We lease gluing stations to small electronics factories and pay for their repairs ourselves.
We need a desktop three-axis glue dispenser with a heated head, to lay beads on parts such as small loudspeakers.

1. 400 machines a year, at a middle price, with few kinds of spare part.
2. Travel of 300 x 300 x 100 mm, with the needle reaching down to the table. The table carries 10 kg, and the head 3 kg beyond its own weight.
3. 500 mm/s across and 320 mm/s up and down. The needle returns to a taught point within 0.1 mm.
4. Hot-melt glue at up to 150 °C from 30 ml aluminium cartridges: 25.4 mm outside, 22.6 mm bore, 118.5 mm long, Luer lock outlet. Ready within 30 minutes of switching on. The operator changes cartridges at the machine.
5. Filtered air at 4 to 7 bar comes in a 6 mm tube. The operator sets and reads the glue's pressure from the front.
6. Our pallets are held by M3 screws on an 18 mm grid.
7. The machine also carries a powered rotary fixture for round parts, 0.6 N m at 360 degrees a second, run by the same controller. It may stand clear of the needle.
8. Bench space 650 mm wide, 700 mm deep with the work moving, and 700 mm high. Two people lift it: 50 kg at most.
9. 230 V and 350 W through a C14 inlet. Our teach pendant has a 9-pin D-sub plug.
10. The needle must not drop when power fails or the emergency stop is pressed.
11. Glue drips and workshop dust must not stop the slides.
12. Our fitters work on the customer's bench with hand tools and no measuring gear, and never turn the machine over.
13. The maker is a small machine builder in metal. It can pay for cheap tools but not for moulds, and has no staff for hand fitting.

---

**What moves, and what carries it**

The needle hardly pushes on the work, so the loads come from weight and acceleration. Three layouts would give the travel.

An arm on one column leaves the front open. But the same beam held at one end sags at least 16 times as far as one held at both (FL³/3EI against FL³/48EI), and the needle must return within 0.1 mm. A bridge that travels over fixed work saves depth. It would move about 16.5 kg by my estimate: 8.5 kg of bridge, 5 kg of carriage and head, and 3 kg of payload. A table under a fixed bridge moves 11.3 kg with its full load. I take the moving table and accept that work sweeps through the depth of the bench.

The columns stand 440 mm apart. The table's top is 206 mm above the bench, and the needle's tip travels from 206 to 306 mm.

**One drive, three times**

A screw of 10 mm lead would turn at 3000 rpm for 500 mm/s, where a stepper has little torque left. A toothed belt on a 20-tooth pulley of 3 mm pitch moves 60 mm a turn, so 500 mm/s needs only 500 rpm. All three axes get this drive, with the same pulley, idler, fork and clamp. That keeps the spares few.

The motor holds 1.2 N m. On a pulley radius of 9.55 mm that is about 125 N, and I rate the axis at just under half, 60 N.

- Table: 60 / 11.3 = 5.3 m/s², so full speed comes after 24 mm.
- Bridge carriage: 60 / 8 = 7.5 m/s².
- Upright axis: an estimated 1.9 kg of slide and head plus 3 kg weigh 48 N. Only 12 N of the rating is left, so full-load lifts start gently or borrow from the 120 N peak.

A belt doesn't hold a load by itself, so the upright motor has a power-off brake. Its 1 N m gives 105 N at the belt, twice the weight. On an emergency stop the brake grips in 20 ms, while a relay keeps the motors energised for 100 ms.

The motor's front bearing limits belt tension. At 60 N a run the shaft bears 120 N at rest, against 190 N allowed. With the clamp near the pulley, the 120 N peak makes that about 230 N, so the controller must limit the force there.

The motors are open loop and count 3200 steps a turn, or 0.019 mm each. Encoders would catch lost steps but would add cost on every axis. Instead, each axis homes on a slotted optical sensor.

The table and bridge slides each run on two 12 mm profile rails with four blocks, 52 mm apart both ways. A 100 N load 150 mm off centre puts about 170 N on the worst block, which is rated at 2.84 kN. The upright slide has one 15 mm rail. Its 48 N, 86.5 mm in front of the rail seat, pulls on two blocks 56 mm apart with 74 N each.

If power fails at full speed, the loaded table carries 1.4 J. A polyurethane buffer of 220 N/mm stops it in 3.6 mm, and the home flag has 5 mm before it would strike its sensor.

**Square without measuring**

The long pieces have constant sections: side members, columns, beam, slide beds, saddle and covers. They are extruded in 6063, because a section die is a cheap tool and 400 sets a year repay it in milling saved. The mill then cuts seats, ends, holes and the outline of the side members. The bridge carriage and the upright slide come from one profile.

Dowels locate the frame's joints, the table and the head. On each slide a rail lies against a shoulder, and where there is a second rail it is aligned to the first at assembly. A column's two pins stand 92 mm apart with 0.03 mm of play, so it can lean fore and aft by at most 0.12 mm at beam height. That error stays constant and is taught out.

The beam is a channel in front of a closed box. The box hides the carriage's motor, which comes out through a 103 x 63 mm hatch at the back.

**Keeping glue out**

Bellows would seal the table's slide but take up stroke and tear. I put a fixed 120 mm cover over the rails and let the saddle pass round both its edges. Drips run off onto the deck, and the openings under the cover face sideways. The bought guide blocks have wipers.

**Holding and heating the cartridge**

At 7 bar the air pushes the cap off with 0.7 x 401 mm² = 281 N. A yoke over the head carries a hand screw that presses cap and cartridge down. Its bar, 10 mm high and 12 mm thick, is sized for 1.2 kN from a strong hand. At the threaded hole that gives 1200 x 79 / 4 / 133 mm³ = 178 MPa, below the roughly 270 MPa at which 6061-T6 yields. Fourteen turns back free the screw, and the yoke swings forward.

The cartridge stands in an aluminium core with a 50 W heater, a probe and a thermal fuse. The core runs down as a nose round a solid brass needle, since glue would stiffen in a bare one. PTFE rings hold the core inside an outer jacket, and 12 mm of phenolic laminate separates the jacket from the slide. Core, cartridge and glue take about 360 J/K, so 130 K needs 47 kJ, or 16 minutes before losses.

**Leads, air and the base**

A chain on the beam, 26 mm wide inside, carries four cables and the glue's air hose, 21.5 mm side by side. The hose is PTFE because the cap gets hot. Regulator, gauge and valve sit in a box on the left column, the first two facing forward.

Supply, drivers and controller lie in the base. The deck above them is in two halves, each held by two screws. Each half lifts and slides out forward under the saddle, the left one once the slotted plate that covers a screw is off, the right one once the fixture is off, so a fitter reaches the wiring from above.

The rotary fixture uses the same size of motor, with the face plate directly on its shaft. It stands at the rear right of the deck.

**Order of assembly**

The base frame comes first, then its electrics, the table slide, the left column, the beam and the right column. The upright unit, chain, head and air box follow. The deck and the fixture close the machine.

**Check against the brief**

- Price: not costed; dies and bought parts have to be quoted before release. No piece needs a mould or hand fitting.
- Spares: few, since two motors, two guides and one each of pulley, idler and driver serve all axes.
- Travel and payloads: met, 300 x 300 x 100 mm, 10 kg and 3 kg, with 170 N and 74 N on blocks rated at 2.84 and 4.61 kN.
- Speeds: not shown. The 60 N comes from holding torque; the motor's curve at 24 V must show 0.57 N m at 500 rpm. With a full load on the head, to be tested.
- Return within 0.1 mm: to be tested.
- Ready in 30 minutes: to be tested.
- Cartridge change: the cartridge fits, 25.4 mm in a 25.6 mm bore, but a hot change isn't shown. Cap and collar reach an estimated 120 °C, too hot for bare fingers, so each has a phenolic grip in front, 12 mm thick and 22 mm long. By these the cap is twisted off and the cartridge lifted out. How warm the grips get has to be tested, and until then cap and collar are lifted cold or with heat gloves. The old needle comes out hot with its cartridge. Each machine therefore needs a second needle and a second collar with its grip, not in the model yet, which go onto the next cartridge while that is cold. The collar is clamped with a key.
- Air and its controls: met, a 6 mm inlet, with a 0.5 to 7 bar regulator and its gauge in front.
- Pallet grid: met, 76 M3 threads 18 mm apart.
- Rotary fixture: met, 0.6 N m at 60 rpm from a motor that holds 1.2 N m, but out of the needle's reach. Its turning home vane comes within 98 mm of the centreline. Pallets that travel back beside it should stay under 190 mm wide, and a full 300 mm pallet needs the fixture removed, so the buyer has to be asked how wide the pallets are.
- Bench space: met, within 650 x 700 x 700 mm. The machine is 573 mm wide and 601 mm high. Its depth is 566 mm, or 612 mm with a 300 mm pallet at full travel.
- Mass: met, about 43 kg of the 50 kg by my estimate.
- Power: to be tested. Heater, small consumers and mechanical work take about 150 W of the 350 W, which leaves 200 W for the losses of motors and supply.
- Inlet and pendant: met, a C14 inlet and a 9-pin D-sub socket.
- Needle held: met at rest on an emergency stop, 105 N against 48 N. In a power failure nothing yet keeps the motor alive until the brake grips: the loaded head would drop about 4 mm from rest, and about 20 mm from full speed downward. Its driver needs a capacitor to bridge those 20 ms, and descents near the work must be slower. How far it runs on is then to be tested.
- Drips and dust: to be tested. The covers shed drips but don't seal.
- Service: missed in one place, since setting a belt to its tension needs a gauge. Deck, hatch and tensioning screws are reached with the machine on its feet. So are the power supply and the front panel. Screws from below the tray would mean raising the machine on blocks, so the supply stands on a plate that is screwed down from above, and the panel's lower edge is screwed from the front to the tray's turned-up edge. Before release, a spring at each tensioning screw must set the belt without a gauge. The model doesn't have it. The spring has to pull with 120 N on the table and the bridge and with 90 N on the upright axis, twice the tension of a run, and room for it has to be found at the rear cross member, whose wall is only 11.5 mm thick there.

A further weak spot is the open loop: a stalled motor goes unnoticed until the next homing. The controller must home between parts and stop on a wrong count, or the motors need encoders.

design.py (build123d, millimetres) builds the pieces and their assembly, and ends with product, the parts list, where each made piece names the folder of its shop programs. Its other words: bodies: what moves as one, the first standing still; joins: how the copies of a body hold; joints: a tree, each at 0 in the pose drawn; loops: pins that close a linkage; couples: gears, screws, belts and cables; cables: drawn only; order: each copy with the way it comes from, and how far; show: about six seconds of the product at work; carries: the load of its use; yearly: how many are made in a year; spec: the ratings, loads, sizes and flows of such a product; drives: what moves each axis; tools: tool points with their payload. Part 1 of 4:

FILE: design.py
"""Bench-top three-axis glue dispenser, 300 x 300 x 100 mm of travel, with a heated head for 30 ml cartridges."""
import cmath
import math
from functools import cache

from build123d import *


# ---------------------------------------------------------------- standard sizes
PITCH = {3: 0.5, 4: 0.7, 5: 0.8, 6: 1}  # ISO 261 coarse threads
CLEAR = {3: 3.4, 4: 4.5, 5: 5.5, 6: 6.6}  # ISO 273 clearance holes
SPOT = {3: 6.5, 4: 8, 5: 10, 6: 11}  # counterbores for cap screws
CAP_HEAD = {3: 5.5, 4: 7, 5: 8.5, 6: 10}  # ISO 4762
KEY = {3: 2.5, 4: 3, 5: 4, 6: 5}  # hexagon keys
CLINCH = {4: (5.4, 7.9, 2), 6: (8.7, 11, 4)}  # self-clinching nuts: hole, body, height
STANDOFF_D, STUD_D = 4.2, 4  # holes for self-clinching M3 standoffs and M4 studs
CLIP_D, CLIP_W, CLIP_T, CLIP_SCREW, CLIP_GRIP = 5, 10, 1.2, 10.5, 2.6  # nylon P-clip

# ISO 2338 dowels: diameter, length, and how far each stands out of the piece that it is pressed into
FRAME_PIN, SMALL_PIN, JACKET_PIN, YOKE_PIN, IDLER_PIN = (5, 16, 6), (4, 12, 4), (4, 24, 16), (4, 16, 5.2), (5, 24, 0)
PRESS, SLIP, PRESS_H8 = -0.02, 0.03, -0.04  # reamed seats for m6 pins, and for the idler's h8 pin
LEAD_IN, REAM_STOCK, REAM_RUN = 0.4, 0.2, 1

# 60 mm stepper with the NEMA 23 face, taken for its larger front bearing
MOTOR_S, MOTOR_L, MOTOR_FLANGE, MOTOR_HOLES = 60, 56, 5, 47.14
MOTOR_PILOT, MOTOR_BORE = 38.1, 38.2
SHAFT_D, SHAFT_L, SHAFT_FLAT = 8, 21, 3.5
MOTOR_LEAD = 48  # from the flange back to the lead
BRAKE_D, BRAKE_L = 54, 34  # power-off brake of the Z motor

# HTD 3M belt on 20-tooth pulleys: 60 mm a turn
BELT_PITCH, BELT_W, PULLEY_TEETH = 3, 15, 20
BELT_BACK, BELT_LAND, BELT_TOOTH = 0.8, 0.4, 1.15  # outside the pitch line, inside it, and tooth height
PULLEY_R = PULLEY_TEETH * BELT_PITCH / (2 * math.pi)
PULLEY_FACE, PULLEY_FLANGE, PULLEY_FLANGE_D, PULLEY_HUB, PULLEY_HUB_D = 16.6, 1.2, 23, 6.5, 16
PULLEY_SCREW_W = -12.5
DEGREES_A_MM = 360 / (BELT_PITCH * PULLEY_TEETH)

# Miniature profile rails 12 and 15
RAIL_12 = dict(w=12, h=8, pitch=25, length=420, top=13, gap=3, block_w=27, block_l=34.7, steel=21.7, holes=(15, 20), deep=3.5)
RAIL_15 = dict(w=15, h=10, pitch=40, length=240, top=16, gap=4, block_w=32, block_l=42.1, steel=26.7, holes=(20, 25), deep=4)
RAIL_SINK = 4.5

# ---------------------------------------------------------------- base
FOOT_H, FOOT_D, FOOT_SEAT = 20, 38, 5.6
TRAY_T, PANEL_T, DECK_T = 3, 1.5, 4
FLOOR_Z = FOOT_H + TRAY_T
DECK_Z = 160
BASE_HALF, BASE_REAR = 220, 484
SIDE_T, SIDE_TOP = 12, 163
SIDE_WEB, SIDE_BANDS = 6, (58, 114)  # thin web between two thick bands
INNER = BASE_HALF - SIDE_T
REBATE, SEAM = 3, 0.3  # each half of the deck lies in a side member and on a ledge of the Y bed, and lifts off
NOSE_TOP, NOSE_FRONT, NOSE_UNDER, NOSE_BACK = -15, -55, 81, -20
NOSE_KNEE = DECK_Z - (NOSE_TOP - NOSE_FRONT)
BUTTON_X, STOP_X = (44, 84, 173), 124
BUTTON_HOLE, STOP_HOLE = 19.2, 16.2
ROCKER_X, DSUB_X, LOW_Z = 122, -143, 42
ROCKER_CUT = (28.5, 22)
DSUB_CUT, DSUB_SCREWS = (20, 11), 25  # D-sub, shell size E
CROSS_W, CROSS_H = 30, 40
CROSS_TOP = DECK_Z - DECK_T
CROSS_SCREW_Y, CROSS_SCREW_Z, CROSS_PIN_Y = 10, (125, 147), 18  # in its ends, from its outer face
CROSS_FIX_Y, DECK_SCREW_X = 23, 195  # screws of the Y bed and the deck
SIDE_EARTH = (395, 140)
LIP_Z, LIP_X = 144, (-180, -65, 65, 180)  # the front panel's lip and its screws
SILL_Z, SILL_TOP, SILL_X = 32, 37, (-190, 0, 190)  # its lower screws, in the tray's front edge, which is turned up behind it
SILL_NOTCH, SILL_EARTH = (18, 28), (85, 50)  # half width and foot of the notches under switch and socket; the panel's earth stud
TRAY_SCREWS = [(s * (BASE_HALF - SIDE_T / 2), y) for s in (-1, 1) for y in (30, 240, 435)]
FEET = [(x, y) for x in (-186, 186) for y in (30, 450)]
REAR_SCREWS = [(s * (BASE_HALF - SIDE_T / 2), z) for s in (-1, 1) for z in (40, 136)]
SLOTTED_X, SLOTTED_Y, SLOTTED_T = (-204, -72), (331, 482), 3  # fixture plate at the rear left
SLOT_X, SLOT_Y = (-170, -88), (362, 447)

# ---------------------------------------------------------------- the three slides
# Each has its own frame: u (x) along the stroke from idler to motor, v (y) across, w (z) out from the rail seats.
BACK_W, TROUGH_W, TROUGH_HALF = -20, -12, 19.5  # motor face, belt trough
RAIL_V, BLOCK_U = 26, 26
SHOULDER_W = 2  # locates the reference rail, and the X carriage on that rail's blocks
PLATE_W = (13, 20)  # carriage plate
RIM_W, FACE_W, CHEEK_W = 21, 27, (22, 32)
CHANNEL_HALF, CHANNEL_WALL = 47, 3.5
COVER_HALF, COVER_FLAT, COVER_T, COVER_SCREW_V = 37.5, 29.5, 2, 14.5
COVER_RIBS, COVER_RIB_PITCH = 5, 5.5
FIN_V, CHEEK_V, CHEEK_HOLE_V = (39.5, 42.5), 51.5, 45.5
IDLER_IN = 32.5  # idler pin from the end wall
IDLER_L, IDLER_HUB_D, IDLER_HUB_L, FORK_GAP = 18, 8, 18.6, 19  # toothed idler on its own ball bearings
FORK_HALF, FORK_NOSE, FORK_THROAT, FORK_BACK, FORK_TAIL, FORK_TAIL_W = 12, 6, -12, -15, -28, -2
FORK_SLOTS, FORK_TRAVEL, TENSION_W = [(-22, v) for v in (-7.5, 7.5)], 5, -7
CLAMP_L, CLAMP_INNER, CLAMP_PLATE_T = 36, -6, 1.5
CLAMP_FACE = PULLEY_R - BELT_LAND
CLAMP_GROOVES, CLAMP_GROOVE = [BELT_PITCH * (k - 5.5) for k in range(12)], (2, 1.2)  # width and depth
CLAMP_LAND, CLAMP_HEEL = PULLEY_R + BELT_BACK - 0.15, BELT_W / 2 + 0.4  # the plate seats on a land and pinches the belt's back
CLAMP_TOP, CLAMP_SIDE = [(-11.5, 1), (11.5, 1)], [(-5.5, 10.2), (5.5, 10.2)]  # screws from the carriage, and through the clamp plate
CLAMP_PIN = (0, 1)
# A buffer of 220 N/mm stops the loaded table (11.3 kg at 500 mm/s, 1.4 J) in 3.6 mm; flag and carriage stay off the sensor for 5
BUFFER_V, BUFFER_W, BUFFER_D, BUFFER_L, BUFFER_DISC = 30, 15, 12, 20, 1
SENSOR_V, SENSOR_W, SENSOR_HOLES, SENSOR_BASE, SENSOR_SOCKET = -26, 14.5, 19, 4, 10
FLAG_T, FLAG_L, FLAG_H, FLAG_HOLES = 1, 10, 7, (11, 18)  # trips the sensor 2 before the buffer; its screws pass beside the sensor's prong
FLAG_W = sum(PLATE_W) / 2
WIRE_HOLE, WIRE_IN, WIRE_V = 5.5, 14, SENSOR_V + SENSOR_SOCKET  # for the sensor's lead

X_STROKE, Y_STROKE, Z_STROKE = 300, 300, 100
X_AT, Y_AT, Z_AT = 3, -31, -32  # where each slide stands, from mid stroke; at the foot of Z the needle reaches the table
X_HALF, Y_HALF, Z_HALF = BASE_HALF, 228, 123  # from the middle to the end walls
X_CENTRES, Y_CENTRES, Z_CENTRES = 373.5, 385.5, 178.5  # pulley to idler
CARRIAGE_L, SADDLE_L, SLIDE_L = 94, 110, 100
Z_BELT_V, Z_RAIL_V, Z_BLOCK_U, Z_SEAT = 12, -18, 28, 20
Z_SEAT_W = PLATE_W[0] - RAIL_15["top"]

# Y axis: motor at the front, idler at the rear, where a key reaches its tension screw
Y_MID, Y_SEAT_Z = 240, 158
DECK_W = DECK_Z - Y_SEAT_Z
Y_WIDE, Y_TOP_W = 60, 27  # half width and top of the cover
BED_TOP_W, BED_WALL_V, BED_UNDER_W, BED_SEAT_W, LEDGE_V = 12, 41, -5, -6, 66  # its seats lie on the cross members
BED_PORTS, Y_COVER_PORTS = [(-45, 8.5), (45, 8.5)], [(-55.5, 22.5), (55.5, 22.5)]
Y_LIP_W, Y_LIP_V, Y_LIP_GAP = 19, 52, 1.5  # the saddle passes under the cover's lips
END_T, END_RIM = 12, 3
BED_SCREW_V, BED_SINK, BED_PIN_V, BED_SLOT = 53.5, 8, 46, 3  # the rear dowel stands in a slot
SADDLE_V, SADDLE_TOP = (61, 70), 40
TABLE_X, TABLE_Y, TABLE_T = 186, 140, 8
TABLE_PITCH, TABLE_GRID = 18, (8, 10)
TABLE_FIX_V = sum(SADDLE_V) / 2
TABLE_SCREWS = [(u, s * TABLE_FIX_V) for u in (-27, 27) for s in (-1, 1)]
TABLE_PINS = [(0, s * TABLE_FIX_V) for s in (-1, 1)]
TABLE_HOLES = [(u, v) for u in ((i - (TABLE_GRID[0] - 1) / 2) * TABLE_PITCH for i in range(TABLE_GRID[0]))
               for v in ((j - (TABLE_GRID[1] - 1) / 2) * TABLE_PITCH for j in range(TABLE_GRID[1]))
               if all(math.dist((u, v), p) > TABLE_PITCH / 2 for p in TABLE_SCREWS)]
FENCE = [(k * TABLE_PITCH, 4.5 * TABLE_PITCH) for k in (-2.5, -1.5, -0.5, 0.5)]  # four screws as a side stop for larger work

# Bridge
COLUMN_W, COLUMN_D, COLUMN_Y, COLUMN_TOP, COLUMN_CAP_T = 28, 100, 370, 495, 2
COLUMN_WALLS = (6, 3, 11, 7)  # inner, outer, front, rear
COLUMN_RIB, COLUMN_NOOK = 35, 1.5  # the rib's place and the hollows' corner radius
COLUMN_HOLLOWS = ((COLUMN_WALLS[2], COLUMN_RIB - COLUMN_WALLS[1] / 2), (COLUMN_RIB + COLUMN_WALLS[1] / 2, COLUMN_D - COLUMN_WALLS[3]))
COLUMN_SCREW_Y, COLUMN_SCREW_Z = (415, 456), (42, 134)
COLUMN_CAP_SCREWS = [(20, 5), (20, 96.5)]
BEAM_Z = 450
X_SEAT_Y = COLUMN_Y + RIM_W
BEAM_REAR_W, BEAM_REAR_T = RIM_W - COLUMN_D, 4
BEAM_PORTS = [(v, X_SEAT_Y - y) for v in (-38, 38) for y in COLUMN_SCREW_Y]
BEAM_PINS = [(v, -6) for v in (-30.5, 30.5)]
HATCH_HOLE, HATCH, HATCH_SHIFT = (103, 63), (108, 84), -20  # over the X motor, with room for a hand at its plug
HATCH_SCREWS = [(u, v) for u in (-46, 46) for v in (-36, 36)]
BEAM_EARTH = (135, 14)  # under the hatch
X_COVER_HALF, X_COVER_SCREW = 243, 237
WAY_Y, WAY_W = 435.5, 26  # cable way from the base through the left column and the beam
WAY_Z, WAY_HOLE, WAY_HIGH = 86, 33, (428, 486)
WAY_TOP_X, WAY_TOP_HOLE = -203, 26
BRACKET_Z, BRACKET_REAR, BRACKET_FRONT = (168, 245), 462, 324  # carries the control box
BRACKET_LIP = (12, 8)  # width of its frame beside and under the box's face; one piece with the bracket
BRACKET_SCREW_Z = (178, 235)
BRACKET_SCREWS = [(y, z) for y in (384, 448) for z in BRACKET_SCREW_Z]

# Control box of the glue's air, on the outside of the left column
BOX_X, BOX_FRONT, BOX_Z = -BASE_HALF - COLUMN_W, BRACKET_FRONT + 1, (BRACKET_Z[0], 395)
BOX_W, BOX_REAR, BOX_T, BOX_LIP = 75, BASE_REAR, 1, 18
BOX_HANG = [(BOX_FRONT + 13, z) for z in BRACKET_SCREW_Z]
BOX_SCREWS = [(COLUMN_Y + COLUMN_WALLS[2] / 2, z) for z in (260, 380)]  # into the column
BOX_COVER_SCREWS = [(y, z) for y in (BOX_FRONT + 10.5, BOX_REAR - 10.5) for z in (190, 373)]
BOX_WAY = (417, 215)  # for the valve's lead
GLUE_SWITCH_AT, GLUE_SWITCH_CUT = (-274, 187), (19.2, 13)
REGULATOR_AT, REGULATOR_HOLE, REGULATOR_PORT = (-284, 224), 20.5, (31, 34)
GAUGE_AT, GAUGE_D, GAUGE_L, GAUGE_TICKS = (REGULATOR_AT[0], 346), 40, 38, 11
VALVE_Y, VALVE_HOLES, VALVE_PORT_Z = 398, 30, 14
AIR_OUT_AT, BULKHEAD_HOLE, ELBOW = (BOX_X - BOX_T - VALVE_PORT_Z, 310), 14.5, (13, 12)
AIR_IN_AT = (REGULATOR_AT[0], 200)

# Z unit
Z_MID = 460
Z_SEAT_Y = X_SEAT_Y - CHEEK_W[1] + BACK_W
Z_PORTS = [(-42.5, -14.5), (42.5, -14.5)]
Z_FIX_V = 33  # screws into the X carriage
Z_END_T, Z_COVER_SCREW_V = 8, 13
Z_CAP_REAR, ARM_SCREWS = -36, [(-27, -29), (-41, -29)]  # the chain arm hangs under the cap
CHEEK_U, CHEEK_HOLES, CHEEK_PITCH = (-123, 33), 5, 34  # from the middle of the slide's plate
CHEEK_HOLE_U = [22 - k * CHEEK_PITCH for k in range(CHEEK_HOLES)]
HEAD_PLATE_HALF, HEAD_PLATE_U, HEAD_PLATE_T = 54, (-193, 2), 8
HEAD_SLOT_U, HEAD_SLOT_TRAVEL, HEAD_SINK = (-42, -75, -108), 12, 5
HEAD_PINS = [(-24, s * CHEEK_HOLE_V) for s in (-1, 1)]

# Cable chain, 14 x 26 inside
CHAIN_PITCH, CHAIN_H, CHAIN_W, CHAIN_WALL = 20, 18, 35, 2.2
CHAIN_X, CHAIN_END_X, CHAIN_Y = -156, 44, WAY_Y + 3  # first and last pivot
CHAIN_LINKS, CHAIN_LYING, CHAIN_MIDDLE = 24, 9, 17  # all, those that never leave the beam, and the middle of the bend
CHAIN_R, CHAIN_SWING = 43, 30.5  # its bend, and the angle that a link's stops allow
CHAIN_END_L, CHAIN_END_SCREWS = 16, (-7, 7)
COMB_L, COMB_TEETH, COMB_NECK, COMB_Z, TIE_X, TIE = 31, (-6.8, 6.8), 7, (3, 5), 26, (11.4, 3.6)  # strain relief at both ends
ARM_T, ARM_X, ARM_TAPER = 4, (21, 47, 38), (50, 70)  # narrower where the last link swings past

# ---------------------------------------------------------------- heated head, z from the jacket's underside
JACKET_Z = 240
JACKET_D, JACKET_L, JACKET_BORE, JACKET_FLOOR, JACKET_MOUTH = 66, 100, 52, 4, 30
JACKET_FLAT, JACKET_SCREW_Z = 31.5, (15, 85)  # rear flat
WINDOW_L, WINDOW_H, WINDOW_Z = 32, 5.5, 45
CORE_SCREWS = ((1, 17), (-1, 37))  # side and height of the set screws
SPACER, JACKET_PIN_Z = (30, 12, 84), (30, 70)
RING_H, RING_FLOOR, RING_HOLE, RING_PROUD = 10, 4, 26.5, 1.5
RING_LEAD, RING_LEAD_ANGLE = 2, 30  # guides the cartridge in
RING_KEY_D, RING_KEY_Z = 3.2, 6.5  # a set screw's tip in this hole keeps the upper ring down and in line with the core
RING_SCREW_Z = JACKET_L + RING_PROUD - RING_KEY_Z
CORE_D, CORE_BORE, CORE_FLOOR, CORE_DIMPLE = 45, 25.6, 8, (4.2, 1)
# The core's nose holds the brass needle down to its cone, and keeps its tip hot
SNOUT_D, SNOUT_Z, SNOUT_TAPER, SNOUT_BORE = (16, 11), -9, 6, 7.2
LUER_ROOM = (10.5, 11)  # diameter and depth in the core's floor, for the collar of the cartridge's Luer lock (ISO 80369-7)
CORE_Z = (JACKET_FLOOR + RING_FLOOR, JACKET_L + RING_PROUD - RING_FLOOR)
CORE_POCKET_R = 17.6
CORE_POCKETS = {"heater": (135, 6, 30), "probe": (105, 5, 20), "fuse": (78, 6, 18)}  # angle, diameter, length
LEAD_HOLE = 4.2  # for two leads of 1.6; the bodies under it don't pass
CARTRIDGE_D, CARTRIDGE_BORE, CARTRIDGE_L, CARTRIDGE_RIM = 25.4, 22.6, 118.5, 1.5  # 30 ml barrel with a Luer outlet
CARTRIDGE_TOP = 122
LOCK_D, LOCK_BACK = 10, 2.1  # Luer lock: its collar, and how far the cone stands out of it
LOCK_THREAD, LOCK_PITCH = 7.8, 2.5  # its thread, which on the needle runs down to the collar's mouth
NEEDLE_Z, NEEDLE_HUB_D = -16, 7
COLLAR_D, COLLAR_H, COLLAR_LUG, COLLAR_LUG_W, COLLAR_SLIT, COLLAR_SCREW = 36, 12, 28, 12, 2, 22
COLLAR_BORE = CARTRIDGE_D + 0.3  # slides on any barrel, and grips when the slit has closed by 1
GRIP_D, GRIP_L, GRIP_SEAT = 12, 22, 4  # heat-insulating grips; the hand screw swings past them
CAP_FLAT, CAP_GRIP_Z, COLLAR_FLAT = 13.2, 9, 17.2  # where they sit, in front of cap and collar
CAP_D, CAP_H, CAP_BLOCK_X, CAP_BLOCK_Y = 28, 17, (-18, 19), (4, 18)
CAP_PORT = (11, 10)  # y and height of the air port
PLUG_D, PLUG_L, PLUG_GROOVE = 22.4, 10, (19.4, 2.6, 3.5)  # O-ring groove: root, width, from the end
AIRWAY = 2.5
PAD_D, PAD_H, PAD_SPIGOT, PAD_SOCKET = 17.5, 11, (10, 3), (4.2, 8)
PAD_CONE, PAD_CONE_ANGLE = 9, 60  # draws the hand screw, and the yoke with it, upright from 3 degrees off
YOKE_HALF, YOKE_LEG, YOKE_BAR = 43, 7, 10
YOKE_T = 12  # the bar bears the hand screw's 1.2 kN
YOKE_Z, YOKE_LUG, PIVOT_Z = (85, 169), 32.2, 92
KNOB_D, KNOB_H, KNOB_NECK, KNOB_STEM = 23.5, 9.5, 13.5, 45
PLUG_BLOCK_X, PLUG_BLOCK_Z, PLUG_BLOCK_SCREW = (-60, -33), (86, 110), (-37, 98)  # ceramic terminal block of the heater
HEAD_CLIP = (PLUG_BLOCK_X[0] + 10, 64)  # grips the heater's cable under the block
NEEDLE_Y = Z_SEAT_Y - CHEEK_W[1] - HEAD_PLATE_T - SPACER[1] - JACKET_FLAT
TAPE_AT, TAPE_LEAN, TAPE_L = (-98, 270, 422), 15, 24  # binds the head's hose and cable together
WORK_X, WORK_Y, WORK, BEAD_R = -8, 264, (60, 54, 16), 23  # the loudspeaker on the table

# ---------------------------------------------------------------- rotary fixture, x and y across the plate, z toward the front
# It is parked on the deck, out of the needle's reach
FIXTURE_X, FIXTURE_Y, FIXTURE_Z = 149, 430, 233
STAND_W, STAND_TOP, STAND_T = 76, 30, 10
STAND_FOOT, STAND_SCREW_X, STAND_DOWN_X = (20, 16), 30, 18
STAND_LOW = DECK_Z - FIXTURE_Z
DISC_D, DISC_T, DISC_PCD, DISC_AT = 76, 8, 60, 21
DISC_FLAG_SCREWS = [(-5.5, -29), (5.5, -29)]
HUB_SPIGOT, HUB_D, HUB_L = 19, 26, 10
VANE_R, EYE_Y = 51, -63  # home vane and its sensor
GROMMET_AT, GROMMET_HOLE = (197, 440), 16

# ---------------------------------------------------------------- electrics in the base, under the two halves of the deck
SUPPLY_AT, SUPPLY, SUPPLY_HOLES = (130, 260), (115, 215, 30), (50, 150)
SUPPLY_PLATE, SUPPLY_FIX, SUPPLY_HEAD = (70, 238, 3), (50, 227), 9  # plate under the supply, its screws from above, and holes in the tray for the heads beneath it
DRIVER_AT = {"X": (-172, 360), "Y": (-172, 232), "Z": (-108, 360), "R": (-108, 232)}
DRIVER, DRIVER_HOLES = (34, 118, 75.5), 112
FILTER_AT, FILTER_HOLES = (165, 85), 60
RELAY_AT, RELAY_HOLES = (88, 105), 60
TRAY_STUDS, REAR_STUD = [(170, 420), (112, 400), (124, 75), (-50, 400)], (112, 95)  # earth studs
DECK_STUDS = [(FIXTURE_X, FIXTURE_Y + STAND_FOOT[0] / 2), (-130, 420)]
MAINS_X, MAINS_CLIP_Y = 198, (135, 390)
BOARD_AT, BOARD, BOARD_HOLES, BOARD_LIFT = (-130, 110), (140, 100, 1.6), (130, 90), 7
VENTS_AT, VENTS = (-40, 232), (8, 5, 70)  # count, width, length
INLET_AT, INLET_CUT, INLET_SCREWS = (150, 70), (27.5, 32), 40  # IEC 60320 C14
FAN_AT, FAN_S, FAN_HOLES = (70, 74), 60, 50
# Plugs on the controller board, from its middle; each kind of lead has its own series or pin count, so that none fits a wrong place
BOARD_PLUGS = {"supply": (61, 27), "head": (61, 8), "brake": (61, -6.5), "valve": (61, -18), "relay": (61, -31), "stop": (50, -42), "fan": (36, -42),
               "pendant": (-48, -42), "buttons": (-14, -42), "alarm": (12, -42),
               "X step": (-50, 42), "Y step": (-35, 42), "Z step": (-20, 42), "R step": (-5, 42),
               "X home": (10, 42), "Y home": (23, 42), "Z home": (36, 42), "R home": (49, 42)}

PX, NX, PY, NY, PZ, NZ = (1, 0, 0), (-1, 0, 0), (0, 1, 0), (0, -1, 0), (0, 0, 1), (0, 0, -1)
STANDING, HANGING = (Align.CENTER, Align.CENTER, Align.MIN), (Align.CENTER, Align.CENTER, Align.MAX)


# ---------------------------------------------------------------- features that many pieces share
def seat(point, out):
    """A place on a face whose z points out of it."""
    return Plane(origin=point, z_dir=out).location


def grid(across, along, centre=(0, 0)):
    return [(centre[0] + i * across / 2, centre[1] + j * along / 2) for i in (-1, 1) for j in (-1, 1)]


def block(x, y, z, mode=Mode.ADD):
    """A box between the limits x, y and z."""
    with Locations((min(x), min(y), min(z))):
        Box(abs(x[1] - x[0]), abs(y[1] - y[0]), abs(z[1] - z[0]), align=Align.MIN, mode=mode)


def rod(point, way, d, length):
    with Locations(seat(point, way)):
        Cylinder(d / 2, length, align=STANDING)


def drilled(points, out, d, depth):
    with Locations(*[seat(p, out) for p in points]):
        Cylinder(d / 2, depth, align=HANGING, mode=Mode.SUBTRACT)


def tapped(points, out, m, depth):
    """A blind thread, drilled three pitches deeper."""
    drilled(points, out, m - PITCH[m], depth + 3 * PITCH[m])
    drilled(points, out, m, depth)


def counterbored(points, out, m, depth, sink):
    drilled(points, out, CLEAR[m], depth)
    drilled(points, out, SPOT[m], sink)


def dowel_seats(points, out, pin, fit, through=None, jig=False):
    """Reamed, with a lead-in. A blind seat is drilled on past the reamer; in a jig it is reamed down to the drill's cone."""
    d, length, proud = pin
    depth = through or (proud if fit > 0 else length - proud) + 0.5
    drilled(points, out, d + fit, depth)
    if not through:
        drilled(points, out, d + fit if jig else d - REAM_STOCK, depth + REAM_RUN)
    with Locations(*[seat(p, out) for p in points]):
        Cone((d + fit) / 2, (d + fit) / 2 + LEAD_IN, LEAD_IN, align=HANGING, mode=Mode.SUBTRACT)


def mirrored(half):
    """A whole outline from its right half."""
    return half + [(-a, b) for a, b in reversed(half) if a]


def turned(profile):
    """Revolves the outline (radius, z) about z."""
    with BuildSketch(Plane.XZ) as section:
        Polygon(*profile, align=None)
    revolve(section.sketch, Axis.Z)


def strip(middle, t):
    """Section of sheet, t thick, bent with radius t along the line (y, z) through its middle."""
    with BuildSketch(Plane.YZ) as section:
        with BuildLine():
            FilletPolyline(*middle, radius=1.5 * t)
        trace(line_width=t)
    return section.sketch


def along_u(section, start, end):
    extrude(Pos(start, 0, 0) * section, amount=end - start, dir=PX)


def rail_holes(rail):
    count = int((rail["length"] - 10) // rail["pitch"]) + 1
    return [(k - (count - 1) / 2) * rail["pitch"] for k in range(count)]


def twin_blocks():
    return [(u, v) for v in (-RAIL_V, RAIL_V) for u in (-BLOCK_U, BLOCK_U)]


TWIN_BLOCK_SCREWS = [p for centre in twin_blocks() for p in grid(*RAIL_12["holes"], centre)]
Z_BLOCK_SCREWS = [p for u in (-Z_BLOCK_U, Z_BLOCK_U) for p in grid(*RAIL_15["holes"], (u, Z_RAIL_V))]
PLATE_SINK = 4  # counterbores in the carriage plates


def drive_holes(half, centres, belt_v):
    """Motor seat and the screws of the idler fork, in the floor of a slide."""
    idler = IDLER_IN - half
    drilled([(idler + centres, belt_v, BACK_W)], NZ, MOTOR_BORE, TROUGH_W - BACK_W)
    drilled([(idler + u, belt_v + v, TROUGH_W) for u, v in FORK_SLOTS], PZ, 3, TROUGH_W - BACK_W)
    return [(u, v, BACK_W) for u, v in grid(MOTOR_HOLES, MOTOR_HOLES, (idler + centres, belt_v))]


def twin_rail_holes(half, centres):
    tapped([(u, v, 0) for u in rail_holes(RAIL_12) for v in (-RAIL_V, RAIL_V)], PZ, 3, 7.5)
    screws = [(u, v, 0) for u, v, _ in drive_holes(half, centres, 0)]
    drilled(screws, PZ, 4, -BACK_W)
    drilled(screws, PZ, CLEAR[4], -BACK_W / 2)  # tapped from the front
    drilled([(WIRE_IN - half, WIRE_V, TROUGH_W)], PZ, WIRE_HOLE, TROUGH_W - BACK_W)  # the home sensor's lead


def carriage_holes(screws, belt_v, flag_end):
    """Screws into the guide blocks and the belt clamp, the clamp's dowel, and threads for the home flag."""
    counterbored([(u, v, PLATE_W[1]) for u, v in screws + [(u, v + belt_v) for u, v in CLAMP_TOP]], PZ, 3, PLATE_W[1] - PLATE_W[0], PLATE_SINK)
    dowel_seats([(CLAMP_PIN[0], CLAMP_PIN[1] + belt_v, PLATE_W[0])], NZ, SMALL_PIN, SLIP, PLATE_W[1] - PLATE_W[0])
    tapped([(flag_end, SENSOR_V + v, FLAG_W) for v in FLAG_HOLES], PX if flag_end > 0 else NX, 3, 6)


SENSOR_SCREWS = [(SENSOR_V + s * SENSOR_HOLES / 2, SENSOR_W) for s in (-1, 1)]
RAIL_EDGE, BLOCK_EDGE = RAIL_V + RAIL_12["w"] / 2, RAIL_V + RAIL_12["block_w"] / 2


# ---------------------------------------------------------------- base
@cache
def side_section():
    """x from the outer face inward, and z."""
    low, high = SIDE_BANDS
    step = SIDE_T - SIDE_WEB
    with BuildSketch(Plane.XZ) as section:
        Polygon((0, FLOOR_Z), (0, SIDE_TOP), (-SIDE_T, SIDE_TOP), (-SIDE_T, high), (-SIDE_WEB, high - step), (-SIDE_WEB, low + step), (-SIDE_T, low), (-SIDE_T, FLOOR_Z), align=None)
        with Locations((-SIDE_T, CROSS_TOP)):
            Rectangle(REBATE, SIDE_TOP - CROSS_TOP, align=Align.MIN, mode=Mode.SUBTRACT)
    return section.sketch


SIDE_OUTLINE = [(BASE_REAR, FLOOR_Z), (BASE_REAR, SIDE_TOP), (NOSE_TOP + 1.5, SIDE_TOP), (NOSE_FRONT - 1, NOSE_KNEE + 0.5), (NOSE_FRONT - 1, NOSE_UNDER - 1), (NOSE_BACK - 1, NOSE_UNDER - 1), (NOSE_BACK - 1, FLOOR_Z)]
SIDE_NOOK = 7  # radius under the nose
CROSS_Y, FIX_Y = (CROSS_SCREW_Y, BASE_REAR - CROSS_SCREW_Y), (CROSS_FIX_Y, BASE_REAR - CROSS_FIX_Y)
CROSS_PINS = [(y, sum(CROSS_SCREW_Z) / 2) for y in (CROSS_PIN_Y, BASE_REAR - CROSS_PIN_Y)]
COLUMN_PINS = [(sum(COLUMN_SCREW_Y) / 2, z) for z in COLUMN_SCREW_Z]


@cache
def make_right_side():
    with BuildPart() as side:
        extrude(Pos(0, BASE_REAR, 0) * side_section(), amount=BASE_REAR - NOSE_FRONT + 1, dir=NY)
        with BuildSketch(Plane.YZ) as outline:
            Polygon(*SIDE_OUTLINE, align=None)
            fillet(outline.vertices().sort_by_distance((*SIDE_OUTLINE[5], 0))[0], SIDE_NOOK)
        extrude(amount=SIDE_T, dir=NX, mode=Mode.INTERSECT)
        counterbored([(0, y, z) for y in CROSS_Y for z in CROSS_SCREW_Z], PX, 6, SIDE_T, 6.5)
        drilled([(0, y, z) for y in COLUMN_SCREW_Y for z in COLUMN_SCREW_Z], PX, 6, SIDE_T)
        dowel_seats([(0, *p) for p in CROSS_PINS + COLUMN_PINS], PX, FRAME_PIN, PRESS, SIDE_T)
        drilled([(0, *SIDE_EARTH)], PX, 4, SIDE_T)
        tapped([(x - BASE_HALF, y, FLOOR_Z) for x, y in TRAY_SCREWS if x > 0], NZ, 4, 9.5)
        tapped([(x - BASE_HALF, BASE_REAR, z) for x, z in REAR_SCREWS if x > 0], PY, 4, 10)
    return side.part


def make_left_side():
    with BuildPart() as side:
        add(mirror(make_right_side(), about=Plane.YZ, mode=Mode.PRIVATE))
        drilled([(0, WAY_Y, WAY_Z)], NX, WAY_HOLE, SIDE_T)
    return side.part


BELLY_HALF, BELLY_END = RAIL_EDGE + 2.5, Y_MID - Y_HALF - 0.5  # room for the Y bed and its motor
NOTCH, NOTCH_Z = (2 * LEDGE_V + 9, CROSS_W, 4.5), Y_SEAT_Z + BED_SEAT_W  # the bed's seat


def make_cross_member():
    """Its outer face at y = 0, its top at z = 0."""
    with BuildPart() as bar:
        block((-INNER, INNER), (0, CROSS_W), (-CROSS_H, 0))
        block((-BELLY_HALF, BELLY_HALF), (BELLY_END, CROSS_W), (-CROSS_H, 0), Mode.SUBTRACT)
        with BuildSketch():
            with Locations((0, BELLY_END + CROSS_W / 2)):
                RectangleRounded(*NOTCH)
        extrude(amount=NOTCH_Z - CROSS_TOP, mode=Mode.SUBTRACT)
        for s in (-1, 1):
            tapped([(s * INNER, CROSS_SCREW_Y, z - CROSS_TOP) for z in CROSS_SCREW_Z], (s, 0, 0), 6, 12)
            dowel_seats([(s * INNER, CROSS_PIN_Y, CROSS_PINS[0][1] - CROSS_TOP)], (s, 0, 0), FRAME_PIN, SLIP, jig=True)
            tapped([(s * BED_SCREW_V, CROSS_FIX_Y, NOTCH_Z - CROSS_TOP)], PZ, 4, 11.5)
            tapped([(s * DECK_SCREW_X, CROSS_FIX_Y, 0)], PZ, 4, 9.5)
        dowel_seats([(BED_PIN_V, CROSS_FIX_Y, NOTCH_Z - CROSS_TOP)], PZ, FRAME_PIN, PRESS)
        drilled([(x, 0, LIP_Z - CROSS_TOP) for x in LIP_X], NY, CLEAR[4], CROSS_W)
        counterbored([(0, 0, Y_SEAT_Z + TENSION_W - CROSS_TOP)], NY, 4, CROSS_W, 4.5)
    return bar.part


STAND_DOWN = [(FIXTURE_X + s * STAND_DOWN_X, FIXTURE_Y + STAND_FOOT[0] / 2) for s in (-1, 1)]
SLOTTED_SCREWS = [(SLOT_X[1], y) for y in SLOT_Y]


def deck_half(s):
    """The plate on side s of the Y axis, with its two screws and its earth stud."""
    with BuildSketch() as outline:
        with Locations((s * (Y_WIDE + INNER + REBATE) / 2, BASE_REAR / 2)):
            RectangleRounded(INNER + REBATE - Y_WIDE - 2 * SEAM, BASE_REAR - 2 * SEAM, 1)
    extrude(outline.sketch, amount=DECK_T)
    with Locations(*[(s * DECK_SCREW_X, y, DECK_T) for y in FIX_Y]):
        CounterSinkHole(CLEAR[4] / 2, 4.5, counter_sink_angle=90)
    drilled([(*DECK_STUDS[s < 0], DECK_T)], PZ, STUD_D, DECK_T)


def make_left_deck():
    """Over the board and the drivers."""
    with BuildPart() as deck:
        deck_half(-1)
        drilled([(*p, DECK_T) for p in SLOTTED_SCREWS], PZ, CLINCH[6][0], DECK_T)
    return deck.part


def make_right_deck():
    """Over the mains parts."""
    with BuildPart() as deck:
        deck_half(1)
        drilled([(*GROMMET_AT, DECK_T)], PZ, GROMMET_HOLE, DECK_T)
        drilled([(*p, DECK_T) for p in STAND_DOWN], PZ, 4, DECK_T)
    return deck.part


def make_slotted_plate():
    with BuildPart() as plate:
        with BuildSketch():
            with Locations((sum(SLOTTED_X) / 2, sum(SLOTTED_Y) / 2)):
                RectangleRounded(SLOTTED_X[1] - SLOTTED_X[0], SLOTTED_Y[1] - SLOTTED_Y[0], 2)
            with Locations(*[(sum(SLOT_X) / 2, y) for y in SLOT_Y]):
                SlotCenterToCenter(SLOT_X[1] - SLOT_X[0], CLEAR[6], mode=Mode.SUBTRACT)
        extrude(amount=SLOTTED_T)
    return plate.part


HALF_T = PANEL_T / 2
MITRE = HALF_T * math.tan(math.radians(22.5))
FRONT_FOLD = [(-HALF_T, LIP_Z - 8), (-HALF_T, DECK_Z - HALF_T), (NOSE_TOP + MITRE, DECK_Z - HALF_T), (NOSE_FRONT + HALF_T, NOSE_KNEE - MITRE),
              (NOSE_FRONT + HALF_T, NOSE_UNDER + HALF_T), (NOSE_BACK + HALF_T, NOSE_UNDER + HALF_T), (NOSE_BACK + HALF_T, FLOOR_Z)]
SLOPE = (0, -1, 1)


def on_slope(x):
    return (x, (NOSE_TOP + NOSE_FRONT) / 2, (DECK_Z + NOSE_KNEE) / 2)


def make_front_panel():
    with BuildPart() as panel:
        along_u(strip(FRONT_FOLD, PANEL_T), 0.5 - INNER, INNER - 0.5)
        drilled([on_slope(x) for x in BUTTON_X], SLOPE, BUTTON_HOLE, 2 * PANEL_T)
        drilled([on_slope(STOP_X)], SLOPE, STOP_HOLE, 2 * PANEL_T)
        with BuildSketch(Plane.XZ.offset(-NOSE_BACK)):
            with Locations((ROCKER_X, LOW_Z)):
                Rectangle(*ROCKER_CUT)
            with Locations((DSUB_X, LOW_Z)):
                RectangleRounded(DSUB_CUT[0] - 1, DSUB_CUT[1], 2)
                with GridLocations(DSUB_SCREWS, 0, 2, 1):
                    Circle(1.6)
        extrude(amount=-PANEL_T, mode=Mode.SUBTRACT)
        drilled([(x, 0, LIP_Z) for x in LIP_X], PY, CLINCH[4][0], PANEL_T)
        drilled([(x, NOSE_BACK, SILL_Z) for x in SILL_X], NY, CLEAR[4], PANEL_T)
        drilled([(SILL_EARTH[0], NOSE_BACK, SILL_EARTH[1])], NY, STUD_D, PANEL_T)
    return panel.part


TRAY_FRONT = NOSE_BACK + PANEL_T + TRAY_T / 2
TRAY_FOLD = [(TRAY_FRONT, SILL_TOP), (TRAY_FRONT, FOOT_H + TRAY_T / 2), (BASE_REAR - 0.5 - TRAY_T / 2, FOOT_H + TRAY_T / 2), (BASE_REAR - 0.5 - TRAY_T / 2, FLOOR_Z + 14)]
TRAY_EDGE, TRAY_WING = INNER - 2, (NOSE_BACK + 12, BASE_REAR - 12)  # half width of the turned-up edges, and where the floor ends beside them
DRIVER_SCREWS = [(x, y + s * DRIVER_HOLES / 2) for x, y in DRIVER_AT.values() for s in (-1, 1)]
UNIT_SCREWS = [(x, y + s * pitch / 2) for (x, y), pitch in ((FILTER_AT, FILTER_HOLES), (RELAY_AT, RELAY_HOLES)) for s in (-1, 1)]
BOARD_SCREWS = grid(*BOARD_HOLES, BOARD_AT)
SUPPLY_SCREWS = grid(*SUPPLY_HOLES, SUPPLY_AT)
SUPPLY_PLATE_SCREWS = grid(*SUPPLY_FIX, SUPPLY_AT)
CLIP_SCREWS = [(MAINS_X - CLIP_SCREW, y) for y in MAINS_CLIP_Y]


def make_tray():
    with BuildPart() as tray:
        along_u(strip(TRAY_FOLD, TRAY_T), -TRAY_EDGE, TRAY_EDGE)  # turned-up edges stiffen the rear and hold the front panel
        block((-BASE_HALF, BASE_HALF), TRAY_WING, (FOOT_H, FLOOR_Z))
        for x in (ROCKER_X, DSUB_X):
            block((x - SILL_NOTCH[0], x + SILL_NOTCH[0]), (NOSE_BACK, NOSE_BACK + 8), (SILL_NOTCH[1], SILL_TOP + 1), Mode.SUBTRACT)
        with BuildSketch(Plane.XY.offset(FOOT_H)):
            with Locations(VENTS_AT):
                with GridLocations(2 * VENTS[1], 0, VENTS[0], 1):
                    SlotOverall(VENTS[2], VENTS[1], rotation=90)
        extrude(amount=TRAY_T, mode=Mode.SUBTRACT)
        drilled([(*p, FLOOR_Z) for p in TRAY_SCREWS], PZ, CLEAR[4], TRAY_T)
        drilled([(x, NOSE_BACK + PANEL_T, SILL_Z) for x in SILL_X], NY, 4, TRAY_T)
        drilled([(*p, FLOOR_Z) for p in SUPPLY_SCREWS], PZ, SUPPLY_HEAD, TRAY_T)
        drilled([(*p, FLOOR_Z) for p in SUPPLY_PLATE_SCREWS], PZ, 4, TRAY_T)
        drilled([(*p, FLOOR_Z) for p in FEET], PZ, CLEAR[6], TRAY_T)
        drilled([(*p, FLOOR_Z) for p in DRIVER_SCREWS + UNIT_SCREWS], PZ, 3, TRAY_T)
        drilled([(*p, FLOOR_Z) for p in CLIP_SCREWS], PZ, 4, TRAY_T)
        drilled([(*p, FLOOR_Z) for p in BOARD_SCREWS], PZ, STANDOFF_D, TRAY_T)
        drilled([(*p, FLOOR_Z) for p in TRAY_STUDS], PZ, STUD_D, TRAY_T)
    return tray.part


def make_supply_plate():
    """Screwed under the supply on the bench, and to the tray from above."""
    with BuildPart() as plate:
        with BuildSketch():
            RectangleRounded(*SUPPLY_PLATE[:2], 2)
            with Locations(*grid(*SUPPLY_HOLES), *grid(*SUPPLY_FIX)):
                Circle(CLEAR[4] / 2, mode=Mode.SUBTRACT)
        extrude(amount=SUPPLY_PLATE[2])
    return plate.part


def make_rear_panel():
    """Lying flat, its outer face down; y is the height."""
    with BuildPart() as panel:
        with BuildSketch():
            with Locations((0, (FOOT_H + DECK_Z) / 2)):
                RectangleRounded(2 * BASE_HALF, DECK_Z - FOOT_H, 2)
            with Locations(*REAR_SCREWS, *grid(FAN_HOLES, FAN_HOLES, FAN_AT)):
                Circle(CLEAR[4] / 2, mode=Mode.SUBTRACT)
            with Locations(INLET_AT):
                RectangleRounded(*INLET_CUT, 1.5, mode=Mode.SUBTRACT)
                with GridLocations(INLET_SCREWS, 0, 2, 1):
                    Circle(CLEAR[3] / 2, mode=Mode.SUBTRACT)
            with Locations(REAR_STUD):
                Circle(STUD_D / 2, mode=Mode.SUBTRACT)
            with Locations((0, Y_SEAT_Z + TENSION_W)):  # for the key that tightens the Y belt
                Circle(2.5, mode=Mode.SUBTRACT)
            for k in range(-3, 4):  # finger guard of the fan
                with Locations((FAN_AT[0], FAN_AT[1] + 7.5 * k)):
                    SlotOverall(2 * math.sqrt(28 ** 2 - (7.5 * k) ** 2), 5, mode=Mode.SUBTRACT)
        extrude(amount=PANEL_T)
    return panel.part


# ---------------------------------------------------------------- belt drive, the same on all three axes
def make_idler_fork():
    """About the idler's pin; the tension screw draws its tail toward the end wall."""
    with BuildPart() as fork:
        block((FORK_BACK, FORK_NOSE), (-FORK_HALF, FORK_HALF), (TROUGH_W, -TROUGH_W))
        block((FORK_TAIL, FORK_BACK), (-FORK_HALF, FORK_HALF), (TROUGH_W, FORK_TAIL_W))
        block((FORK_THROAT, FORK_NOSE), (-FORK_HALF, FORK_HALF), (-FORK_GAP / 2, FORK_GAP / 2), Mode.SUBTRACT)
        with BuildSketch(Plane.XY.offset(TROUGH_W)):
            with Locations(*FORK_SLOTS):
                SlotCenterToCenter(FORK_TRAVEL, CLEAR[3])
        extrude(amount=FORK_TAIL_W - TROUGH_W, mode=Mode.SUBTRACT)
        dowel_seats([(0, 0, -TROUGH_W)], PZ, IDLER_PIN, PRESS_H8, -2 * TROUGH_W)
        drilled([(FORK_TAIL, 0, TENSION_W)], NX, 4, FORK_THROAT - FORK_TAIL)
    return fork.part


def make_belt_clamp():
    """Hangs under the carriage; six teeth of each end of the belt lie in its grooves."""
    with BuildPart() as clamp:
        block((-CLAMP_L / 2, CLAMP_L / 2), (CLAMP_INNER, CLAMP_FACE), (-BELT_W / 2, PLATE_W[0]))
        block((-CLAMP_L / 2, CLAMP_L / 2), (CLAMP_FACE, CLAMP_LAND), (CLAMP_HEEL, PLATE_W[0]))
        with BuildSketch(Plane.XZ.offset(-CLAMP_FACE)):
            with Locations(*[(u, CLAMP_HEEL - 0.05 - BELT_W) for u in CLAMP_GROOVES]):
                SlotOverall(2 * BELT_W, CLAMP_GROOVE[0], rotation=90)
        extrude(amount=CLAMP_GROOVE[1], mode=Mode.SUBTRACT)
        tapped([(u, v, PLATE_W[0]) for u, v in CLAMP_TOP], PZ, 3, 8)
        dowel_seats([(*CLAMP_PIN, PLATE_W[0])], PZ, SMALL_PIN, PRESS)
        tapped([(u, CLAMP_LAND, w) for u, w in CLAMP_SIDE], PY, 3, 7.5)
    return clamp.part


def make_clamp_plate():
    with BuildPart() as plate:
        with BuildSketch():
            with Locations((0, -BELT_W / 2)):
                RectangleRounded(CLAMP_L, BELT_W / 2 + PLATE_W[0] - 0.1, 1.5, align=(Align.CENTER, Align.MIN))
            with Locations(*CLAMP_SIDE):
                Circle(1.6, mode=Mode.SUBTRACT)
        extrude(amount=CLAMP_PLATE_T)
    return plate.part


FLAG_FOLD = [(FLAG_HOLES[1] + 4, FLAG_T / 2), (0, FLAG_T / 2), (0, FLAG_L)]


def make_home_flag():
    with BuildPart() as flag:
        along_u(strip(FLAG_FOLD, FLAG_T), -FLAG_H / 2, FLAG_H / 2)
        drilled([(0, v, FLAG_T) for v in FLAG_HOLES], PZ, CLEAR[3], FLAG_T)
    return flag.part


# ---------------------------------------------------------------- Y axis
@cache
def bed_section():
    with BuildSketch(Plane.YZ) as section:
        Polygon(*mirrored([(RAIL_EDGE + 1, BACK_W), (RAIL_EDGE + 1, BED_UNDER_W), (BED_WALL_V, BED_UNDER_W), (BED_WALL_V, BED_SEAT_W), (Y_WIDE, BED_SEAT_W), (Y_WIDE, BED_UNDER_W),
                           (LEDGE_V, BED_UNDER_W), (LEDGE_V, DECK_W - DECK_T), (Y_WIDE, DECK_W - DECK_T), (Y_WIDE, BED_TOP_W), (BED_WALL_V, BED_TOP_W),
                           (BED_WALL_V, SHOULDER_W), (RAIL_EDGE, SHOULDER_W), (RAIL_EDGE, 0), (TROUGH_HALF, 0), (TROUGH_HALF, TROUGH_W)]), align=None)
        with Locations((-RAIL_EDGE, 0)):  # the second rail is free to be aligned to the first
            Rectangle(1, SHOULDER_W, align=(Align.CENTER, Align.MIN), mode=Mode.SUBTRACT)
    return section.sketch


BED_SCREWS = [(Y_MID - y, s * BED_SCREW_V) for y in FIX_Y for s in (-1, 1)]
BED_PINS = [(Y_MID - y, s * BED_PIN_V) for y, s in zip(FIX_Y, (1, -1))]


def bed_slot():
    with BuildSketch(Plane.XY.offset(BED_SEAT_W)) as slot:
        with Locations(BED_PINS[1]):
            SlotCenterToCenter(BED_SLOT, FRAME_PIN[0] + SLIP)
    return slot.sketch


def make_y_bed():
    with BuildPart() as bed:
        along_u(bed_section(), -Y_HALF, Y_HALF)
        twin_rail_holes(Y_HALF, Y_CENTRES)
        counterbored([(*p, BED_TOP_W) for p in BED_SCREWS], PZ, 4, BED_TOP_W - BED_SEAT_W, BED_SINK)
        dowel_seats([(*BED_PINS[0], BED_SEAT_W)], NZ, FRAME_PIN, SLIP)
        extrude(bed_slot(), amount=FRAME_PIN[2] + 0.5, mode=Mode.SUBTRACT)
        for s in (-1, 1):
            tapped([(s * Y_HALF, v, w) for v, w in BED_PORTS], (s, 0, 0), 4, 10)
    return bed.part


@cache
def y_cover_section():
    with BuildSketch(Plane.YZ) as section:
        Polygon(*mirrored([(Y_LIP_V, Y_TOP_W - 2.5), (Y_LIP_V, Y_LIP_W), (Y_WIDE, Y_LIP_W), (Y_WIDE, Y_TOP_W)]), align=None)
        fillet(section.vertices().group_by(Axis.Y)[-1], 1.5)
    return section.sketch


Y_COVER_HALF = Y_HALF + END_T - END_RIM


def make_y_cover():
    with BuildPart() as cover:
        along_u(y_cover_section(), -Y_COVER_HALF, Y_COVER_HALF)
        for s in (-1, 1):
            tapped([(s * Y_COVER_HALF, v, w) for v, w in Y_COVER_PORTS], (s, 0, 0), 3, 8)
    return cover.part


def make_y_end_block():
    """Its inner face at x = 0; the body reaches in under the cover, and the rim closes the cover's end."""
    with BuildPart() as end:
        with BuildSketch(Plane.YZ.offset(-END_T)) as rim:
            with Locations((0, DECK_W)):
                Rectangle(2 * Y_WIDE, Y_TOP_W - DECK_W, align=(Align.CENTER, Align.MIN))
            fillet(rim.vertices().group_by(Axis.Y)[-1], 1.5)
        extrude(amount=END_RIM)
        block((END_RIM - END_T, 0), (0.5 - Y_LIP_V, Y_LIP_V - 0.5), (DECK_W, Y_TOP_W - 3))
        counterbored([(-END_T, v, w) for v, w in BED_PORTS], NX, 4, END_T, 4.5)
        drilled([(-END_T, v, w) for v, w in Y_COVER_PORTS], NX, CLEAR[3], END_RIM)
        tapped([(0, BUFFER_V, BUFFER_W)], PX, 4, 7)
        tapped([(0, v, w) for v, w in SENSOR_SCREWS], PX, 3, 7)
    return end.part


@cache
def saddle_section():
    with BuildSketch(Plane.YZ) as section:
        Polygon(*mirrored([(SADDLE_V[1], PLATE_W[0]), (SADDLE_V[1], SADDLE_TOP), (SADDLE_V[0], SADDLE_TOP), (SADDLE_V[0], Y_LIP_W - Y_LIP_GAP),
                           (Y_LIP_V - 2, Y_LIP_W - Y_LIP_GAP), (Y_LIP_V - 4, PLATE_W[1])]), align=None)
    return section.sketch


def make_saddle():
    with BuildPart() as saddle:
        along_u(saddle_section(), -SADDLE_L / 2, SADDLE_L / 2)
        carriage_holes(TWIN_BLOCK_SCREWS, 0, -SADDLE_L / 2)
        tapped([(u, v, SADDLE_TOP) for u, v in TABLE_SCREWS], PZ, 4, 10)
        dowel_seats([(*p, SADDLE_TOP) for p in TABLE_PINS], PZ, SMALL_PIN, PRESS)
    return saddle.part

def make_table():
    with BuildPart() as table:
        with BuildSketch():
            RectangleRounded(TABLE_Y, TABLE_X, 1)
        extrude(amount=TABLE_T)
        drilled([(*p, TABLE_T) for p in TABLE_HOLES], PZ, 3, TABLE_T)
        counterbored([(*p, TABLE_T) for p in TABLE_SCREWS], PZ, 4, TABLE_T, 4.5)
        dowel_seats([(*p, 0) for p in TABLE_PINS], NZ, SMALL_PIN, SLIP)
    return table.part


# ---------------------------------------------------------------- bridge and X axis
@cache
def column_section():
    """x from the inner face outward, y from the front face back."""
    inner, outer = COLUMN_WALLS[:2]
    with BuildSketch() as section:
        RectangleRounded(COLUMN_W, COLUMN_D, 1, align=Align.MIN)
        for y0, y1 in COLUMN_HOLLOWS:
            with Locations((inner, y0)):
                RectangleRounded(COLUMN_W - inner - outer, y1 - y0, COLUMN_NOOK, align=Align.MIN, mode=Mode.SUBTRACT)
    return section.sketch


def in_column(v, w):
    """Where a point of the X slide's end wall lies on a column's inner face."""
    return (0, RIM_W - w, BEAM_Z + v)


COLUMN_BOLTS = [(0, y - COLUMN_Y, z) for y in COLUMN_SCREW_Y for z in COLUMN_SCREW_Z]
BEAM_BOLTS = [in_column(v, w) for v, w in BEAM_PORTS]


@cache
def make_right_column():
    with BuildPart() as column:
        extrude(Pos(0, 0, FLOOR_Z) * column_section(), amount=COLUMN_TOP - FLOOR_Z, dir=PZ)
        drilled(COLUMN_BOLTS + BEAM_BOLTS, NX, CLEAR[6], COLUMN_WALLS[0])
        drilled([(COLUMN_W, y, z) for _, y, z in COLUMN_BOLTS + BEAM_BOLTS], PX, SPOT[6], COLUMN_WALLS[1])  # the screws go in through these
        dowel_seats([(0, y - COLUMN_Y, z) for y, z in COLUMN_PINS] + [in_column(*p) for p in BEAM_PINS], NX, FRAME_PIN, SLIP, COLUMN_WALLS[0])
        tapped([in_column(BUFFER_V, BUFFER_W)], NX, 4, 7)
        tapped([(X_COVER_SCREW - BASE_HALF, 0, BEAM_Z + s * COVER_SCREW_V) for s in (-1, 1)], NY, 4, 7)
        tapped([(*p, COLUMN_TOP) for p in COLUMN_CAP_SCREWS], PZ, 3, 7)
    return column.part


def make_left_column():
    with BuildPart() as column:
        add(mirror(make_right_column(), about=Plane.YZ, mode=Mode.PRIVATE))
        with BuildSketch(Plane.YZ):
            with Locations((WAY_Y - COLUMN_Y, WAY_Z)):
                Circle(WAY_HOLE / 2 + 1)
            with Locations((WAY_Y - COLUMN_Y, sum(WAY_HIGH) / 2)):
                RectangleRounded(WAY_W, WAY_HIGH[1] - WAY_HIGH[0], 6)
        extrude(amount=-COLUMN_WALLS[0], mode=Mode.SUBTRACT)
        tapped([in_column(v, w) for v, w in SENSOR_SCREWS], PX, 3, 7)
        drilled([in_column(0, TENSION_W)], PX, CLEAR[4], COLUMN_WALLS[0])
        drilled([(-COLUMN_W, *in_column(0, TENSION_W)[1:])], NX, SPOT[4], COLUMN_WALLS[1])
        drilled([(0, y - COLUMN_Y, z) for y, z in BRACKET_SCREWS], PX, 3, COLUMN_WALLS[0])
        tapped([(-COLUMN_W, y - COLUMN_Y, z) for y, z in BOX_SCREWS], NX, 4, 8.5)
        drilled([(-COLUMN_W, BOX_WAY[0] - COLUMN_Y, BOX_WAY[1])], NX, GROMMET_HOLE, COLUMN_WALLS[1])
    return column.part


def make_column_cap():
    with BuildPart() as cap:
        with BuildSketch():
            RectangleRounded(COLUMN_W, COLUMN_D, 1, align=Align.MIN)
            with Locations(*COLUMN_CAP_SCREWS):
                Circle(CLEAR[3] / 2, mode=Mode.SUBTRACT)
        extrude(amount=COLUMN_CAP_T)
    return cap.part


BRACKET_LEG = HALF_T - COLUMN_W  # flush with the column's outer face
BRACKET_FOLD = [(BRACKET_REAR, HALF_T), (COLUMN_Y - PANEL_T, HALF_T), (COLUMN_Y - PANEL_T, BRACKET_LEG), (BRACKET_FRONT, BRACKET_LEG), (BRACKET_FRONT, -COLUMN_W - BOX_W)]


def make_controller_bracket():
    """x is minus the height; z = 0 lies on the column's inner face."""
    with BuildPart() as bracket:
        along_u(strip(BRACKET_FOLD, PANEL_T), -BRACKET_Z[1], -BRACKET_Z[0])
        fillet(bracket.edges().filter_by(Axis.Z).group_by(Axis.Y)[-1], 4)
        block((-BRACKET_Z[1], -BRACKET_Z[0] - BRACKET_LIP[1]), (0, COLUMN_Y), (BRACKET_FOLD[-1][1], BRACKET_LEG - BRACKET_LIP[0]), Mode.SUBTRACT)
        drilled([(-z, y, PANEL_T) for y, z in BRACKET_SCREWS], PZ, CLEAR[3], PANEL_T)
        drilled([(-z, y, BRACKET_LEG + HALF_T) for y, z in BOX_HANG], PZ, CLEAR[4], PANEL_T)
    return bracket.part


BOX_LIPS = 1.5 * BOX_T - BOX_W
BOX_FOLD = [(y + s * reach, z) for y, s in ((BOX_FRONT + BOX_T / 2, 1), (BOX_REAR - BOX_T / 2, -1)) for reach, z in ((BOX_LIP, BOX_LIPS), (0, BOX_LIPS), (0, -BOX_T / 2))[::s]]
BOX_COVER_FOLD = [(height, z) for height, s in ((BOX_Z[0] + BOX_T / 2, 1), (BOX_Z[1] - BOX_T / 2, -1)) for z in (-BOX_T, BOX_T / 2 - BOX_W)[::s]]
VALVE_STUDS = [(VALVE_Y, AIR_OUT_AT[1] + s * VALVE_HOLES / 2) for s in (-1, 1)]


def make_control_box():
    """Face, inner side and back, with two lips for the cover. x is minus the height; z = 0 lies on the column's outer face."""
    def on_wall(y, at):
        return (-at[1], y, at[0] - BOX_X)

    with BuildPart() as box:
        along_u(strip(BOX_FOLD, BOX_T), 2 * BOX_T - BOX_Z[1], -BOX_Z[0] - 2 * BOX_T)
        for at, d in ((REGULATOR_AT, REGULATOR_HOLE), (AIR_OUT_AT, BULKHEAD_HOLE), (GAUGE_AT, GAUGE_D + 0.5)):
            drilled([on_wall(BOX_FRONT, at)], NY, d, BOX_T)
        with Locations(on_wall(BOX_FRONT, GLUE_SWITCH_AT)):
            Box(GLUE_SWITCH_CUT[1], 2 * BOX_T, GLUE_SWITCH_CUT[0], mode=Mode.SUBTRACT)
        drilled([on_wall(BOX_REAR, AIR_IN_AT)], PY, BULKHEAD_HOLE, BOX_T)
        for places, d in ((BOX_HANG, CLINCH[4][0]), (BOX_SCREWS, CLEAR[4]), (VALVE_STUDS, 3), ([BOX_WAY], GROMMET_HOLE)):
            drilled([(-z, y, 0) for y, z in places], PZ, d, BOX_T)
        drilled([(-z, y, BOX_T - BOX_W) for y, z in BOX_COVER_SCREWS], NZ, CLINCH[4][0], BOX_T)
    return box.part


def make_control_box_cover():
    """Top, outer side and floor. y is the height; z = 0 lies on the column's outer face."""
    with BuildPart() as cover:
        along_u(strip(BOX_COVER_FOLD, BOX_T), BOX_FRONT, BOX_REAR)
        drilled([(*p, -BOX_W) for p in BOX_COVER_SCREWS], NZ, CLEAR[4], BOX_T)
    return cover.part


WALL_V = CHANNEL_HALF - CHANNEL_WALL
